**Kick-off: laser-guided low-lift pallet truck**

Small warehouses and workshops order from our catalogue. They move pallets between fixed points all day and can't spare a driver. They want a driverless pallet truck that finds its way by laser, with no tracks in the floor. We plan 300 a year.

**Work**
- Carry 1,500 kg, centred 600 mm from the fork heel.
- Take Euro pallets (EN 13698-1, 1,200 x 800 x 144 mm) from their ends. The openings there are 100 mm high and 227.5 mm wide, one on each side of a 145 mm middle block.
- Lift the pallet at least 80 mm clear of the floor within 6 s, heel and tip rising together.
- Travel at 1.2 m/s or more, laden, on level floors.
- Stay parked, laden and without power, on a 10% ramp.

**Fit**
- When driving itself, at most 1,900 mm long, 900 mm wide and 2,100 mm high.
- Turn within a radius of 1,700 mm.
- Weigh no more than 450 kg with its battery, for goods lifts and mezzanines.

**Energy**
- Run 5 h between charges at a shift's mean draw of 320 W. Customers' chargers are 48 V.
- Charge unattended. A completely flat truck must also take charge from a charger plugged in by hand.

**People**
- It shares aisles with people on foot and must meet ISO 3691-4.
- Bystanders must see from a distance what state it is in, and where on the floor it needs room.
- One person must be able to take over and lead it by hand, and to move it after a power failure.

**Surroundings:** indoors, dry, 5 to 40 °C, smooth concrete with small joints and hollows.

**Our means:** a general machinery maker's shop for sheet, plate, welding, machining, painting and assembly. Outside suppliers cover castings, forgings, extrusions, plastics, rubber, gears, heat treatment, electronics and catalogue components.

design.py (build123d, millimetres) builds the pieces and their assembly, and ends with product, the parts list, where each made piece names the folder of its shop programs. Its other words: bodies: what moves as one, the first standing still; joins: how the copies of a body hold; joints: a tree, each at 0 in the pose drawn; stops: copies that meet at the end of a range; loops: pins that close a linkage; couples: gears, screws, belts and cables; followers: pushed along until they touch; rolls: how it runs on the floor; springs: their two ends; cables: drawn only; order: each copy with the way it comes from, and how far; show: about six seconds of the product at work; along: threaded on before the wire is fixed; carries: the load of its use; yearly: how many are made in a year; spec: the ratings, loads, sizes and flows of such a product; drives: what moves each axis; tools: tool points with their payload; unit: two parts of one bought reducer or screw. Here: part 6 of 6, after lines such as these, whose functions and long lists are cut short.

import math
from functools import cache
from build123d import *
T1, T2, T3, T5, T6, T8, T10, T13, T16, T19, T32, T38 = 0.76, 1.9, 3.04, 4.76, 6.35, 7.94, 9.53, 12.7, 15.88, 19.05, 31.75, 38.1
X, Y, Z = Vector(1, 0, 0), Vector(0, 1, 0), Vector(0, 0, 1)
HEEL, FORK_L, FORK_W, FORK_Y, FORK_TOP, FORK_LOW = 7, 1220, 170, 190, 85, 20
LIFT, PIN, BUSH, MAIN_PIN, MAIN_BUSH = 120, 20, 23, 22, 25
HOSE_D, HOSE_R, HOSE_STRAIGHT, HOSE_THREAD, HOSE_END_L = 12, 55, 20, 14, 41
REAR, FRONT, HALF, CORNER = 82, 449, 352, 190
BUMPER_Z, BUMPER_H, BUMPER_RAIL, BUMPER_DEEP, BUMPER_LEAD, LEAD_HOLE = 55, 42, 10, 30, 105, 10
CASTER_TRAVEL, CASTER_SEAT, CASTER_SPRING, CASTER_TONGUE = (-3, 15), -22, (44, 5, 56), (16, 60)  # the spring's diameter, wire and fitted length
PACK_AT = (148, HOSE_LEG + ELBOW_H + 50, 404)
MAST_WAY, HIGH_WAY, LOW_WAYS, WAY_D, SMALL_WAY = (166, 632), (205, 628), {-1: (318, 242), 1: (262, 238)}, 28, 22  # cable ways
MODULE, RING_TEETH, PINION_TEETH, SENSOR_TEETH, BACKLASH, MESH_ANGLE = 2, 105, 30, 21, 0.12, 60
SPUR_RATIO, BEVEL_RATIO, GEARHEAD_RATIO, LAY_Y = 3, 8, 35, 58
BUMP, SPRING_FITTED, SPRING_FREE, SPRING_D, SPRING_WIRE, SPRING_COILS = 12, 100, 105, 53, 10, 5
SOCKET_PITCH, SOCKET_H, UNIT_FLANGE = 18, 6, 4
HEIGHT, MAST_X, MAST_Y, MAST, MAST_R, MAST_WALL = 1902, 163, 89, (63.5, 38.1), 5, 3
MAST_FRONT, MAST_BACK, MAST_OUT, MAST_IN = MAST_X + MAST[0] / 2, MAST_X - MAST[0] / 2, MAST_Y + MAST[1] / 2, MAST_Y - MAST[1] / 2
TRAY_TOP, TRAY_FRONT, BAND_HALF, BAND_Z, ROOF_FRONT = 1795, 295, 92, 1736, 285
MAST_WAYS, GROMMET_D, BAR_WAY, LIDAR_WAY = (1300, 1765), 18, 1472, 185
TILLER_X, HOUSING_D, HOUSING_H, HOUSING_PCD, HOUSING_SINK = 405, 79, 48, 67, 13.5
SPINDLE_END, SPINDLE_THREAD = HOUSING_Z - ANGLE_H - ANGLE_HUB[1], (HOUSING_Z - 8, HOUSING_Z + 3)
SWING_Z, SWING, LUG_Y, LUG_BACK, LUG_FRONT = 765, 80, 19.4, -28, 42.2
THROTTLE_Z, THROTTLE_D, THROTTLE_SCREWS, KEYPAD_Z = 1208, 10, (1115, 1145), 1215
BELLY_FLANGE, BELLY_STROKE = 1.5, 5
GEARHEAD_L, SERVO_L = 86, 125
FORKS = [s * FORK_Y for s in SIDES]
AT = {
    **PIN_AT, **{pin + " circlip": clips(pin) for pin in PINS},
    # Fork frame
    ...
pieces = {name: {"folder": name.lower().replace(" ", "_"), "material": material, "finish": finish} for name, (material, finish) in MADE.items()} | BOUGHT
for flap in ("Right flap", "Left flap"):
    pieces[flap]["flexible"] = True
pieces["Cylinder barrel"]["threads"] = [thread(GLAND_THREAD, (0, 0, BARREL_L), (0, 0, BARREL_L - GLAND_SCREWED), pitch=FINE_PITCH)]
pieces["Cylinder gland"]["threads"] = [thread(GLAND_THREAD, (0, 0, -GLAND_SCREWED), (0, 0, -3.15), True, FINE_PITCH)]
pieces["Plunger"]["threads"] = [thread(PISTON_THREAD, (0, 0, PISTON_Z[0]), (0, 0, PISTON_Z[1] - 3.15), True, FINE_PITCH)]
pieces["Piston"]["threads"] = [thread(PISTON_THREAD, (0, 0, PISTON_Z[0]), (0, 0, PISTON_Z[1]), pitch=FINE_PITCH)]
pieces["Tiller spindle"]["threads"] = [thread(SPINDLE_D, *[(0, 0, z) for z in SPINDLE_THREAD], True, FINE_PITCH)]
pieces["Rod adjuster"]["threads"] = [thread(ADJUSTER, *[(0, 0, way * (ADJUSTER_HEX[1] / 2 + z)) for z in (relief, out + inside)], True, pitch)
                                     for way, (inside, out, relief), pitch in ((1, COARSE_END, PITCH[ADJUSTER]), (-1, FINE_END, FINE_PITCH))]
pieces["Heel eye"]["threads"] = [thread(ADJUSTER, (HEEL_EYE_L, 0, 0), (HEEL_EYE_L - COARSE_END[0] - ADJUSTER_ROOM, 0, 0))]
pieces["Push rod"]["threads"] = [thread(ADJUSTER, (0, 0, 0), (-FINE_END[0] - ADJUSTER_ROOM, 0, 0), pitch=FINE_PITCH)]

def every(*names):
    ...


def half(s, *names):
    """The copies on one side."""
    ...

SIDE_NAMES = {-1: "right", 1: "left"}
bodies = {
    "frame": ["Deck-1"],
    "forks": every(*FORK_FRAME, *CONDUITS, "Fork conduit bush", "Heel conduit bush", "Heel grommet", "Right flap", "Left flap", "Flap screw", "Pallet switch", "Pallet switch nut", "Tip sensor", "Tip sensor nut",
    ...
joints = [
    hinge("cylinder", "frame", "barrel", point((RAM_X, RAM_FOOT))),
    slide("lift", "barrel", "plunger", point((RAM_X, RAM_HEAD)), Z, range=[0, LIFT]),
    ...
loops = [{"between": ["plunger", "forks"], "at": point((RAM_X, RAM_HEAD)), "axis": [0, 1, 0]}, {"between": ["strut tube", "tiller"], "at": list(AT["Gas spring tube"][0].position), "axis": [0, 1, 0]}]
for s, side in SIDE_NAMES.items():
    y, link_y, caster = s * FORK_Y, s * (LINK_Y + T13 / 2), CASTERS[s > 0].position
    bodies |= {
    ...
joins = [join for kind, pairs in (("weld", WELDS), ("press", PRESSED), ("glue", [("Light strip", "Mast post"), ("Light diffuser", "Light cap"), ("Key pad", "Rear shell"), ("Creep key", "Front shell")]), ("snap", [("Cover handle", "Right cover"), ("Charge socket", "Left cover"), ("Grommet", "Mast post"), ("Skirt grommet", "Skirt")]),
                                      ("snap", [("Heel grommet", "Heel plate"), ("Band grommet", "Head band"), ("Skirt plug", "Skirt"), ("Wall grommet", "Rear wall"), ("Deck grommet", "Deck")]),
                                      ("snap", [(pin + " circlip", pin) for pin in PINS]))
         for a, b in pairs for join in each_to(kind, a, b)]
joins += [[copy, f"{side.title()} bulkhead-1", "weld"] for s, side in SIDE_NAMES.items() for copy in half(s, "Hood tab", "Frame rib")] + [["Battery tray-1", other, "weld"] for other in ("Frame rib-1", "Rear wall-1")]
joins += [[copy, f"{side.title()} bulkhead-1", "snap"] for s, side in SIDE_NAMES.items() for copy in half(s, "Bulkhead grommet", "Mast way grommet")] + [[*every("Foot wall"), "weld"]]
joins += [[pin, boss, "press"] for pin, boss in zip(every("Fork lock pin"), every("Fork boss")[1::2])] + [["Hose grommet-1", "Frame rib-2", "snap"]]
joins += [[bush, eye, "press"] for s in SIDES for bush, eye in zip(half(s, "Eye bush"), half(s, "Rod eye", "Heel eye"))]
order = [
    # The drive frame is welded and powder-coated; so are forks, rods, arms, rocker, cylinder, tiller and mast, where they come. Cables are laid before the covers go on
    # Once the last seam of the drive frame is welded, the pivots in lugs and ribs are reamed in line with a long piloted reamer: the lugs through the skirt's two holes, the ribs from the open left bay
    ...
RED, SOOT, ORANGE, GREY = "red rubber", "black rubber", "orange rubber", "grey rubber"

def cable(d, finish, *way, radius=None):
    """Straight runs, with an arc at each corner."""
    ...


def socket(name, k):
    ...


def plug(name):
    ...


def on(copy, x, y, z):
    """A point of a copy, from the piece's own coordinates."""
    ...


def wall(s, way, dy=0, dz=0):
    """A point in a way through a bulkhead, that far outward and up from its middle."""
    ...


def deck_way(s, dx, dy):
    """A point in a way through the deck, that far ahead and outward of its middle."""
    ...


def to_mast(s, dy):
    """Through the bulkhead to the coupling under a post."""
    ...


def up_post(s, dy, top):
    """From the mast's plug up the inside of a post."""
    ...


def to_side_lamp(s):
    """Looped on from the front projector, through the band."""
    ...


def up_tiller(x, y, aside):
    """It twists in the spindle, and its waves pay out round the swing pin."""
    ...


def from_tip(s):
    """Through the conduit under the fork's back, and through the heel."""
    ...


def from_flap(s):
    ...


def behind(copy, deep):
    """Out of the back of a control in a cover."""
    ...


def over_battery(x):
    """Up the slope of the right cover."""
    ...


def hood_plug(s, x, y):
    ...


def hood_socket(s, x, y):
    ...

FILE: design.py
# Rails
#   48 V: battery, 60 A lasting and 120 A for 10 s, by its plug and the 100 A fuse to the contactor, and by a 10 A fuse to the converter.
#   48 V switched: contactor, 150 A, to the traction driver (35 A, 100 A peak), and by the branch fuses to the steering driver (10 A, 30 A peak, fuse 20 A) and the pump motor (21 A, fuse 30 A).
#     The precharge relay fills the drivers' capacitors through 33 ohm, at 1.5 A, before the contactor closes.
#   24 V: converter, 10 A, switched on by the power button, to the controller (2.2 A with its screen and sensors), the lamp board (2.8 A, fuse 5 A),
#     and the safety relay (2.8 A with scanners, tip sensors, brake, contactor, precharge relay and the logic of both drivers, which so keep their encoders through a stop).
#   Charging, 30 A: the side socket reaches the battery by a 40 A fuse of its own and no switch, so a flat or switched-off truck takes charge there, and the charger's voltage wakes the protection board.
#     The strips reach it by the charge relay and another 40 A fuse, and are dead until a charger meets their pilot and the controller asks.
# Who works what; each cable is named at its line
#   Traction driver: traction motor and its encoder. Steering driver: steering motor, its encoder, the absolute encoder and both limit switches.
#   Safety relay, two channels throughout: its outputs are the STO of both drivers, the brake's coil, the contactor, the precharge relay, and the loop that feeds pump relay and lowering valve.
#     It takes the mode from the key switch, speed and direction from the speed encoder, which it compares with the motor's, and the steering angle from the safe channel of the absolute encoder.
#     From these it chooses the scanners' fields itself, and drops the front stop field only when keyed to hand. The controller reads its state and may ask for a stop, but can choose or mute nothing.
#     Emergency stop, by either stop button or the bumper: all outputs open, so the brake closes, and drives, pump and lowering are dead. It latches until the start button is pressed,
#     and starts again only if the contactor's mirror contact shows that it has opened.
#     Protective stop, by a scanner's stop field or a tip sensor: the drivers ramp down under its speed monitor, then STO and brake follow; the contactor stays closed, and the truck goes on 2 s after the way is clear.
#     It also stops travel while a charger is on, and outside the tiller's driving zone when led by hand; forks first, it allows 0.3 m/s.
#     Belly switch: its closing contact has the controller drive the truck away from the operator at 0.3 m/s while it is pressed; its opening contacts have the relay stop any travel toward him, and only that.
#     Keyed to hand, the release button lifts the brake while it is held, with STO on, so that the truck can be pushed. Without power the brake is lifted by its lever.
#   Lamp board, worked by the controller: green and white of the light bars, projectors, horn, charge relay, and, behind the safety relay's loop, lowering valve and the pump's starting relay.
#   Controller: both drivers, tiller and battery gauge by CAN; navigation scanner, obstacle scanners (it slows in their warning fields), camera and screen by Ethernet;
#     both charging pilots, side sensors, pallet and lift switches on its inputs. The tiller's creep key has it slow to 0.3 m/s. There is no fan.
# Cables cross the truck only on the cable bridge, and are tied to it, to the bulkheads and, under the deck, to the skirt.
# A cable of several cores is one line; ties, ring terminals and the plugs in the units' sockets are not drawn
cables = [
    # 48 V
    cable(8, RED, on("Battery-1", 135, -311, 90), "z307", "x178>", wall(-1, LOW_WAYS[-1], 6, 0), "x217", (254, -348, 261), "x308>", socket("Main fuse", 0)),  # battery plus, 16 mm2
    cable(8, SOOT, on("Battery-1", 151, -311, 90), "z307", "x189>", wall(-1, LOW_WAYS[-1], -6, 0), "x222", (268, -362, 193), "x301>", socket("Main fuse", 2)),  # battery minus
    cable(8, RED, socket("Main fuse", 1), "x279", (336, -267, 203), "x304>", socket("Main contactor", 2)),  # fused plus
    cable(8, SOOT, socket("Main fuse", 3), "x282", (341, -259, 219), (312, -210, 241), "x285>", socket("Main contactor", 5)),  # minus
    cable(8, RED, socket("Main contactor", 6), "x301", (310, -235, 341), "x293>", socket("Traction driver", 5)),  # switched plus to the traction driver
    cable(8, SOOT, socket("Main contactor", 7), "x322", (310, -252, 319), "x299>", socket("Traction driver", 3)),  # its minus
    cable(7, RED, socket("Main contactor", 4), "x324", (257, -193, 343), "y-127>", (224, -110, 354), (224, 110, 354), "y139", (274, 220, 455), "x276>", socket("Branch fuses", 0)),  # switched plus to the branch fuses, 10 mm2
    cable(7, SOOT, socket("Main contactor", 1), "x324", (238, -180, 348), "y-125>", (224, -110, 364), (224, 110, 364), "y139", (251, 129, 437), "x290>", socket("Branch fuses", 1)),  # their minus
    cable(7, SOOT, socket("Branch fuses", 2), "x276", (275, 255, 465), "x299>", socket("Steering driver", 7)),  # steering driver, 2 x 2.5 mm2
    cable(8, SOOT, (*PACK_AT[:2], PACK_AT[2] + 175 + SOCKET_H), "z", wall(1, HIGH_WAY, -7, 0), "x225", (271, 176, 642), "x286>", socket("Branch fuses", 3)),  # pump motor, 2 x 4 mm2
    cable(6, SOOT, socket("Main fuse", 5), "x267", (279, -249, 300), (269, -198, 345), "y-118>", (224, -110, 384), (224, 110, 384), "y120", (214, 139, 366), (270, 210, 330), "x284>", socket("Converter", 1)),  # converter, 2 x 1.5 mm2
    cable(4, RED, socket("Precharge relay", 0), "x264 z208 y x296 z", socket("Main contactor", 0)),  # precharge, across the contactor
    # Charging
    cable(7, RED, on("Strip screw-5", 0, 0, 2.75), "x426", "z159>", deck_way(-1, 2, -7), "z225", (273, -210, 353), "x311>", socket("Charge relay", 1)),  # strip, plus, 10 mm2
    cable(7, SOOT, on("Strip screw-1", 0, 0, 2.75), "x425", "z166>", deck_way(-1, 7, 1), "z224", (280, -207, 370), "x312>", socket("Charge relay", 5)),  # strip, minus
    cable(3, GREY, on("Strip screw-3", 0, 0, 2.75), "x438", "z161>", deck_way(-1, -5, -8), "z216 x324 y z", socket("Charge relay", 3)),  # pilot strip
    cable(8, SOOT, on("Charge socket-1", 0, 0, -30), on("Charge socket-1", 0, 0, -61), (93, 296, 217), (119, 197, 226), "x181>", wall(1, LOW_WAYS[1]), "x284 y164 x224 z392 y-122", (297, -212, 375), (323, -289, 333), "x260>", socket("Main fuse", 6)),  # side socket to the battery, 2 x 4 mm2 and its pilot
    cable(3, GREY, socket("Main fuse", 7), "x256", (300, -266, 355), (290, -236, 422), "x283>", socket("Charge relay", 2)),  # that pilot, passed on
    cable(9, SOOT, socket("Charge relay", 0), "x320", "x300>", socket("Main fuse", 4)),  # strips to the battery, 2 x 6 mm2
    cable(3.5, GREY, on("Battery-1", 143, -311, 90), "z307", "x180>", wall(-1, LOW_WAYS[-1], 0, 9), "x232 z308 y z516 x280 z", socket("Navigation controller", 1)),  # the battery's gauge: charge and temperature
    cable(3.5, GREY, socket("Charge relay", 4), "x288 z536 y z", socket("Navigation controller", 10)),  # both pilots: docked, or plugged in
    cable(3.5, GREY, socket("Charge relay", 6), "x288 z516 x232 y-116 z480 y184 x296 y248 z520 y z", socket("Safety relay", 14)),  # no travel while a charger is on
    # Drives; the motors do not turn with the steering, so their cables only follow the suspension
    cable(12, ORANGE, socket("Traction driver", 4), "x312", "carrier", (335, -156, 529), "z529>", on("Traction stator-1", 15, -78, 150 + SOCKET_H)),  # traction motor, 3 x 6 mm2
    cable(5, GREY, socket("Traction driver", 2), "x295", "carrier", (284, -226, 418), "z522>", on("Traction stator-1", -15, -78, 150 + SOCKET_H)),  # encoder of the traction motor
    cable(7, ORANGE, socket("Steering driver", 6), "x292", "carrier", (285, 181, 529), "z594>", on("Steering stator-1", 0, 12, GEARHEAD_L + SERVO_L + SOCKET_H)),  # steering motor, 3 x 1.5 mm2
    cable(5, GREY, socket("Steering driver", 0), "x279", "carrier", (323, 162, 529), "z583>", on("Steering stator-1", 0, -12, GEARHEAD_L + SERVO_L + SOCKET_H)),  # encoder of the steering motor
    cable(4, GREY, socket("Steering driver", 1), "x280 y196 x232 z404", "carrier", "y x", on("Steering encoder-1", 0, 0, 40 + SOCKET_H)),  # absolute encoder
    cable(3.5, GREY, socket("Steering driver", 2), "x280 z344 y196 x232", "carrier", "y z372 x", on("Limit switch-1", 0, 0, 44)),  # right limit switch
    cable(3.5, GREY, socket("Steering driver", 3), "x z452", "carrier", "y", on("Limit switch-2", 0, 0, 44)),  # left limit switch
    cable(4, GREY, socket("Navigation controller", 9), "x296 z480 y z", socket("Traction driver", 0)),  # CAN to the traction driver
    cable(4, GREY, socket("Navigation controller", 14), "x288 z504 x232 z472 y188 z440 y x280 z", socket("Steering driver", 4)),  # CAN to the steering driver
    # The hood's leads hang in loops, which let it be drawn off by 300 before they are unplugged
    cable(4, GREY, *behind("Stop button-1", 40), "x y-224 z", (372, -196, 452), "y z", hood_plug(-1, 3, 3)),  # right stop button
    cable(3.5, GREY, *behind("Mode switch-1", 40), "x z", (364, -196, 444), "y z", hood_plug(-1, -3, 3)),  # key switch
    cable(3.5, GREY, *behind("Release button-1", 40), "x z", (356, -196, 436), "y-136 z y", hood_plug(-1, 3, -3)),  # brake release button
    cable(3.5, GREY, *behind("Power button-1", 40), "x z", (348, -196, 428), "y-128 z y", hood_plug(-1, -3, -3)),  # power button
    cable(4, GREY, *behind("Stop button-2", 40), "x z", (364, 204, 440), "y z", hood_plug(1, 3, 0)),  # left stop button
    cable(3.5, GREY, *behind("Start button-1", 40), "x y240 z", (372, 204, 448), "y184 z y", hood_plug(1, -3, 0)),  # start button
    # Stop circuit
    cable(6, GREY, hood_socket(-1, -8, 0), "x262", (311, -177, 504), "y-127>", (232, -100, 464), (232, 110, 464), "y159", (279, 196, 477), "x306>", socket("Safety relay", 12)),  # right stop button, both channels of the key switch, and release button
    cable(5, GREY, hood_socket(1, 0, 0), "x252", "x305>", socket("Safety relay", 11)),  # left stop button and start button
    cable(5, GREY, socket("Safety relay", 18), "x285", "carrier", (312, 121, 574), "y91>", on("Speed encoder-1", 0, 25, 11)),  # speed encoder
    cable(4, GREY, socket("Safety relay", 19), "x283", (291, 223, 429), (249, 183, 450), "y124>", (218, 100, 465), "y-49", "carrier", (274, -114, 406), "x317>", on("Steering encoder-1", -19, 0, 28)),  # safe channel of the absolute encoder
    cable(4, GREY, (FRONT + T5, BUMPER_LEAD, BUMPER_Z), "x431", "z179>", deck_way(1, 6, -4), "z220 y x284 z", socket("Safety relay", 3)),  # bumper
    cable(5, GREY, on("Corner scanner-1", -25, -5, -25), on("Corner scanner-1", -37, -5, -25), "z178>", deck_way(-1, -1, 8), "z231", (233, -169, 242), (238, -105, 441), (228, 73, 430), "x331>", socket("Safety relay", 5)),  # right obstacle scanner
    cable(5, GREY, on("Corner scanner-2", -25, 5, -25), on("Corner scanner-2", -37, 5, -25), "z178>", deck_way(1, -1, 8), "z211", (285, 222, 302), "x288>", socket("Safety relay", 2)),  # left obstacle scanner
    cable(4, GREY, *from_tip(-1), "x98", "x195>", wall(-1, HIGH_WAY, -8, 0), "x268 z444 y-120 x232 y184 x308 y z", socket("Safety relay", 7)),  # right fork tip
    cable(4, GREY, *from_tip(1), "x103", "x159>", wall(1, HIGH_WAY, 2, 0), "x284 y z", socket("Safety relay", 17)),  # left fork tip
    cable(3, GREY, socket("Safety relay", 0), "x332 y68 z576 x y", (TILLER_X + 3.5, -3, SPINDLE_END), "spindle", (TILLER_X + 3.5, -3, 724), (TILLER_X - 2, -14, 736), on("Tiller switch-1", 0, 0, 43), on("Tiller switch-1", 0, 0, 25)),  # braking-zone switch
    cable(3, GREY, socket("Safety relay", 15), "x288 z588 y52 x y", *up_tiller(1, 4.5, 6), (TILLER_X - 11.5, -7, 1150), (TILLER_X - 11.5, 32, 1184), (TILLER_X - 11.5, 32, 1222), (TILLER_X - 24, 20, 1240), on("Belly switch-1", -24, 8, -10), on("Belly switch-1", -13, 8, -10)),  # both opening contacts of the belly switch
    cable(4, SOOT, socket("Safety relay", 8), "x304 z412 y232 x264 y120 x220 y-108 x252 y-196 z x308 y", socket("Main contactor", 3)),  # the contactor's coil, and its mirror contact
    cable(3.5, SOOT, socket("Safety relay", 1), "x284 z420 x232 y z276 x264 z", socket("Precharge relay", 1)),  # coil of the precharge relay
    cable(5, SOOT, socket("Safety relay", 6), "x308", (218, 31, 400), (249, -158, 397), "x309>", socket("Traction driver", 1)),  # STO and logic supply of the traction driver, and the motor's speed
    cable(4, SOOT, socket("Safety relay", 9), "x284 y z", socket("Steering driver", 5)),  # STO and logic supply of the steering driver
    cable(5, SOOT, socket("Safety relay", 10), "x292", "carrier", "y56>", on("Brake body-1", 0, 51.5, 30)),  # brake
    cable(4, SOOT, socket("Safety relay", 16), "x292 y z", plug("lift loop")),  # supply of pump relay and lowering valve
    cable(4, GREY, socket("Safety relay", 13), "x308 y196 z456 x272 y132 x232 y x280 z", socket("Navigation controller", 3)),  # state and mode to the controller, and its stop request
    # 24 V, and the loads of the lamp board
    cable(3.5, GREY, hood_socket(-1, 2, -6), "x248 y-56 z432 x220 z460 y128 z428 y x268 z", socket("Converter", 4)),  # power button
    cable(5, SOOT, socket("Converter", 2), "x285", (236, 190, 358), (230, -38, 374), "x289>", socket("Navigation controller", 4)),  # controller, 2 x 1 mm2
    cable(5, SOOT, socket("Converter", 3), "x272", (277, 274, 415), "x297>", socket("Safety relay", 4)),  # safety relay, 2 x 1 mm2
    cable(5, SOOT, socket("Converter", 0), "x288", (234, 192, 483), "x260>", plug("supply")),  # lamp board, 2 x 1 mm2
    cable(5, GREY, socket("Navigation controller", 5), "x301", (216, -25, 477), "x274>", plug("control")),  # the board's seven inputs
    cable(3.5, SOOT, plug("horn"), "x248 z412 y152 z x276 y", socket("Horn", 0)),  # horn
    cable(3.5, SOOT, plug("charge relay"), "x248 z524 x220 y56 z y-92 x248 y-208 x288 y", socket("Charge relay", 7)),  # coils of the charge relay
    cable(3.5, SOOT, (PACK_AT[0], PACK_AT[1] + 95, PACK_AT[2]), "y308 x184 z500 y236 z y", wall(1, HIGH_WAY, 3, 8), "x268 y z", plug("valve")),  # lowering valve
    cable(3.5, SOOT, (PACK_AT[0], PACK_AT[1] + 80, PACK_AT[2] + 110), "y292 x176 y236 z584 y z", wall(1, HIGH_WAY, -1, -8), "x252 z568 y z", plug("pump relay")),  # the pump's starting relay
    cable(3.5, SOOT, plug("right light"), "x252 y64 z496 x224 y-68 z x252 y", *to_mast(-1, 6)),  # right light bar: plus, green and white
    cable(3.5, SOOT, plug("left light"), "x248 y140 z660 y z", *to_mast(1, 6)),  # left light bar
    cable(4, SOOT, plug("projectors"), "x260 y z", *to_mast(1, -6)),  # projectors
    # Controller
    cable(5, GREY, socket("Navigation controller", 15), "x299", "x243>", *to_mast(-1, -6)),  # screen
    cable(5, GREY, socket("Navigation controller", 23), "x287", (280, -111, 598), "x218>", *to_mast(-1, 0)),  # navigation scanner
    cable(4, GREY, on("Corner scanner-1", -25, 5, -25), on("Corner scanner-1", -32, 5, -25), "z174>", deck_way(-1, -8, 1), "z220 y-280 x288 z y", socket("Navigation controller", 0)),  # scan data of the right obstacle scanner
    cable(4, GREY, on("Corner scanner-2", -25, -5, -25), on("Corner scanner-2", -32, -5, -25), "z174>", deck_way(1, -8, 1), "z220 x224 y172 z424 y z512 x280 z", socket("Navigation controller", 7)),  # and of the left one
    cable(4, GREY, socket("Navigation controller", 16), "x", on("Depth camera-1", -45, 0, 15)),  # depth camera
    cable(3, SOOT, socket("Navigation controller", 24), "x276 z656 y x", on("Antenna-1", 0, 0, -16)),  # right antenna
    cable(3, SOOT, socket("Navigation controller", 8), "x288 z652 y x", on("Antenna-2", 0, 0, -16)),  # left antenna
    cable(3.5, GREY, *behind("Service socket-1", 20), (117, -311, 345), "z421", *over_battery(164), (192, -208, 632), "x200>", wall(-1, HIGH_WAY, -4, 7), "x236 y-176 z604 y-120 x280 y z", socket("Navigation controller", 22)),  # service socket 1
    cable(3.5, GREY, *behind("Service socket-2", 20), (140, -311, 422), *over_battery(184), "x190>", wall(-1, HIGH_WAY, 8, 2), "x280 y z", socket("Navigation controller", 20)),  # service socket 2
    cable(3.5, GREY, *behind("Service socket-3", 20), *over_battery(174), (187, -223, 632), "x199>", wall(-1, HIGH_WAY, 3, 8), "x280 y-180 z y", socket("Navigation controller", 18)),  # service socket 3
    cable(3.5, GREY, on("Side sensor-1", 0, 0, -30), on("Side sensor-1", 0, 0, -50), (164, -192, 622), "x203>", wall(-1, HIGH_WAY, 5.5, -8.5), "x236 y-236 x280 y z", socket("Navigation controller", 19)),  # right side sensor
    cable(3.5, GREY, on("Side sensor-2", 0, 0, -30), on("Side sensor-2", 0, 0, -115), (175, 133, 606), "x167>", wall(1, HIGH_WAY, 5.5, -8.5), "x260 y184 z504 x232 y x280 z", socket("Navigation controller", 6)),  # left side sensor
    cable(3.5, GREY, *from_flap(-1), "x92", "x200>", wall(-1, HIGH_WAY, -3, -7), "x292 z y", socket("Navigation controller", 12)),  # right pallet switch
    cable(3.5, GREY, *from_flap(1), "x101", "x150>", wall(1, HIGH_WAY, 8, 2), "x268 z596 y176 z516 x220 y64 z472 y-92 z508 y x284 z", socket("Navigation controller", 13)),  # left pallet switch
    cable(3, GREY, on("Lift switch-1", 0, 0, 34), "y152 z y", wall(1, HIGH_WAY, -4, 8), "x228 z660 y56 z500 y-96 x280 y-156 z y", socket("Navigation controller", 2)),  # forks raised
    cable(3, GREY, on("Lift switch-2", 0, 0, 34), "y140 x184 z y", wall(1, HIGH_WAY, -6, -8), "x224 z524 y140 z476 y-80 z520 y x280 z", socket("Navigation controller", 11)),  # forks lowered
    # In the mast, from its plugs
    cable(3.5, SOOT, *up_post(-1, 6, BAR_WAY), (MAST_X, -MAST_OUT, BAR_WAY)),  # right light bar
    cable(3.5, SOOT, *up_post(1, 6, BAR_WAY), (MAST_X, MAST_OUT, BAR_WAY)),  # left light bar
    cable(5, GREY, *up_post(-1, -6, MAST_WAYS[0]), "y", (MAST_FRONT + T3, 0, MAST_WAYS[0])),  # screen
    cable(5, GREY, *up_post(-1, 0, MAST_WAYS[1]), "y-50", (LIDAR_WAY, 0, MAST_WAYS[1]), (LIDAR_WAY, 0, TRAY_TOP)),  # navigation scanner
    cable(4, SOOT, *up_post(1, -6, MAST_WAYS[1]), "y25", on("Line projector-3", 0, 0, 50), on("Line projector-3", 0, 0, 14)),  # front projector
    cable(3, SOOT, *to_side_lamp(-1)),  # right projector
    cable(3, SOOT, *to_side_lamp(1)),  # left projector
    # Tiller
    cable(4, GREY, socket("Navigation controller", 21), "x275", (332, -111, 598), "y-51>", on("Tiller sensor-1", 0, -39, -7)),  # angle sensor
    cable(5, GREY, socket("Navigation controller", 17), "x270", (365, -40, 578), "z580>", *up_tiller(-2, -0.5, 0), on("Throttle-1", -11.5, -13, THROTTLE_Z - 14)),  # throttle, keys and reverse
    cable(2.5, GREY, "tiller", on("Key pad-1", 0, 22, 0), "x", on("Throttle-1", -20, 0, THROTTLE_Z + 14)),  # key pad
    cable(2.5, GREY, "tiller", on("Creep key-1", 0, 0, 0), "x", on("Throttle-1", 12, 0, THROTTLE_Z + 14)),  # creep key
    cable(2.5, GREY, "tiller", on("Belly switch-1", -13, -8, -10), "x382", "z1228>", on("Throttle-1", -20, -8, THROTTLE_Z + 14)),  # the belly switch's closing contact, which asks for reverse
    # Oil
    cable(HOSE_D, SOOT, "barrel", on("Hose end-1", 0, 0, HOSE_END_L), "frame", "y", on("Hose end-2", 0, 0, HOSE_END_L), radius=HOSE_R),
]

product = {
    "name": "Laser-guided low-lift pallet truck",
    "yearly": 300,

    "pieces": pieces, "bodies": bodies, "joins": joins, "joints": joints, "loops": loops, "order": order, "cables": cables,
    "couples": [
        {"follows": "pinion", "drive": "steering", "ratio": -RING_TEETH / PINION_TEETH, "between": ["Steering pinion-1", "Slewing gear-1"]},
        {"follows": "sensor gear", "drive": "steering", "ratio": -RING_TEETH / SENSOR_TEETH, "between": ["Sensor gear-1", "Slewing gear-1"]},
        {"follows": "steering rotor", "drive": "pinion", "ratio": GEARHEAD_RATIO, "between": ["Steering rotor-1", "Gearhead output-1"], "unit": True},
        {"follows": "layshaft", "drive": "traction", "ratio": BEVEL_RATIO, "between": ["Gearbox layshaft-1", "Gearbox output-1"], "unit": True},
        {"follows": "traction rotor", "drive": "layshaft", "ratio": -SPUR_RATIO, "between": ["Gearbox input-1", "Gearbox layshaft-1"], "unit": True}],
    "followers": [{"joint": "detent", "between": ["Detent ball-1", "Detent seat-1", "Top plate-1"], "toward": -1}],
    "stops": [
        {"joint": "lift", "at": 0, "between": ["Plunger-1", "Cylinder base-1"]}, {"joint": "lift", "at": LIFT, "between": ["Piston-1", "Cylinder gland-1"]},
        {"joint": "suspension", "at": 0, "between": ["Guide sleeve-1", "Guide post-1"]}, {"joint": "suspension", "at": BUMP, "between": ["Guide sleeve-1", "Spring bracket-1"]},
        *[{"joint": f"{side} caster spring", "at": end, "between": half(s, "Caster yoke", "Caster fork")} for s, side in SIDE_NAMES.items() for end in CASTER_TRAVEL],
        *[{"joint": "belly", "at": end, "between": ["Belly pad-1", "Belly switch-1"]} for end in (0, BELLY_STROKE)],
        {"joint": "tiller turn", "at": 90, "between": ["Tiller dog-1", "Tiller stop-1"]}, {"joint": "tiller turn", "at": -90, "between": ["Tiller dog-1", "Tiller stop-2"]},
        {"joint": "tiller swing", "at": 0, "between": ["Tiller back-1", "Tiller lug-1"]}, {"joint": "tiller swing", "at": SWING, "between": ["Tiller arm-1", "Tiller lug-1"]}],
    "springs": [{"copy": copy, "from": ["carrier", list(at.position)], "to": ["frame", list(at.position + Z * SPRING_FITTED)]} for copy, at in zip(every("Wheel spring"), AT["Wheel spring"])]
    + [{"copy": copy, "from": [f"{side} yoke", list(at.position)], "to": [f"{side} caster", list(at.position + Z * CASTER_SPRING[2])]} for copy, at, side in zip(every("Caster spring"), AT["Caster spring"], SIDE_NAMES.values())],
    "drives": [
        {"joint": "traction", "by": ["Traction stator-1", "Traction rotor-1"], "rated": 109, "peak": 300, "speed": 750, "brake": True, "with": "steering"},
        {"joint": "steering", "by": ["Steering stator-1", "Steering rotor-1"], "rated": 140, "peak": 280, "speed": 140},
        {"joint": "lift", "by": ["Cylinder barrel-1", "Piston-1"], "rated": 20000, "peak": 23500, "speed": 30, "brake": True}],  # it only pushes; its brake is the check valve, and the forks sink by their weight
    "tools": [{"on": fork, "at": [HEEL - 600, y, FORK_TOP], "payload_kg": 750} for fork, y in zip(every("Fork"), FORKS)],
    "carries": [{"on": every("Fork"), "newtons": 14700}],
    "rolls": {"along": [1, 0, 0], "driven_by": "traction",
              "wheels": [["traction", "Drive tyre-1"], ["right roller", "Load roller-1"], ["left roller", "Load roller-2"], ["right caster wheel", "Caster wheel-1"], ["left caster wheel", "Caster wheel-2"]]},
    "show": [
        {"light": True, "seconds": 0.3}, {"move": {"traction": -200}, "seconds": 1}, {"move": {"lift": LIFT}, "seconds": 1.2}, {"move": {"traction": 100}, "seconds": 1.2},
        {"move": {"steering": 60, "tiller turn": 60, "tiller swing": 50}, "seconds": 1}, {"move": {"steering": 0, "tiller turn": 0, "tiller swing": 0}, "seconds": 1}, {"move": {"lift": 0}, "seconds": 1}],
    # The watts are the mean of a shift: 162 for the 24 V rail, 134 for driving 60% of the time at 1 m/s, half of it laden, and 24 for steering and 20 lifts an hour. 5 h take 1,600 of the battery's 1,728 Wh.
    "spec": {"size": [1700, 775, HEIGHT], "grams": 388000, "volts": 48, "watts": 320, "run_hours": 5, "loads": [{"in": "Cylinder barrel-1", "bar": 120}]}}
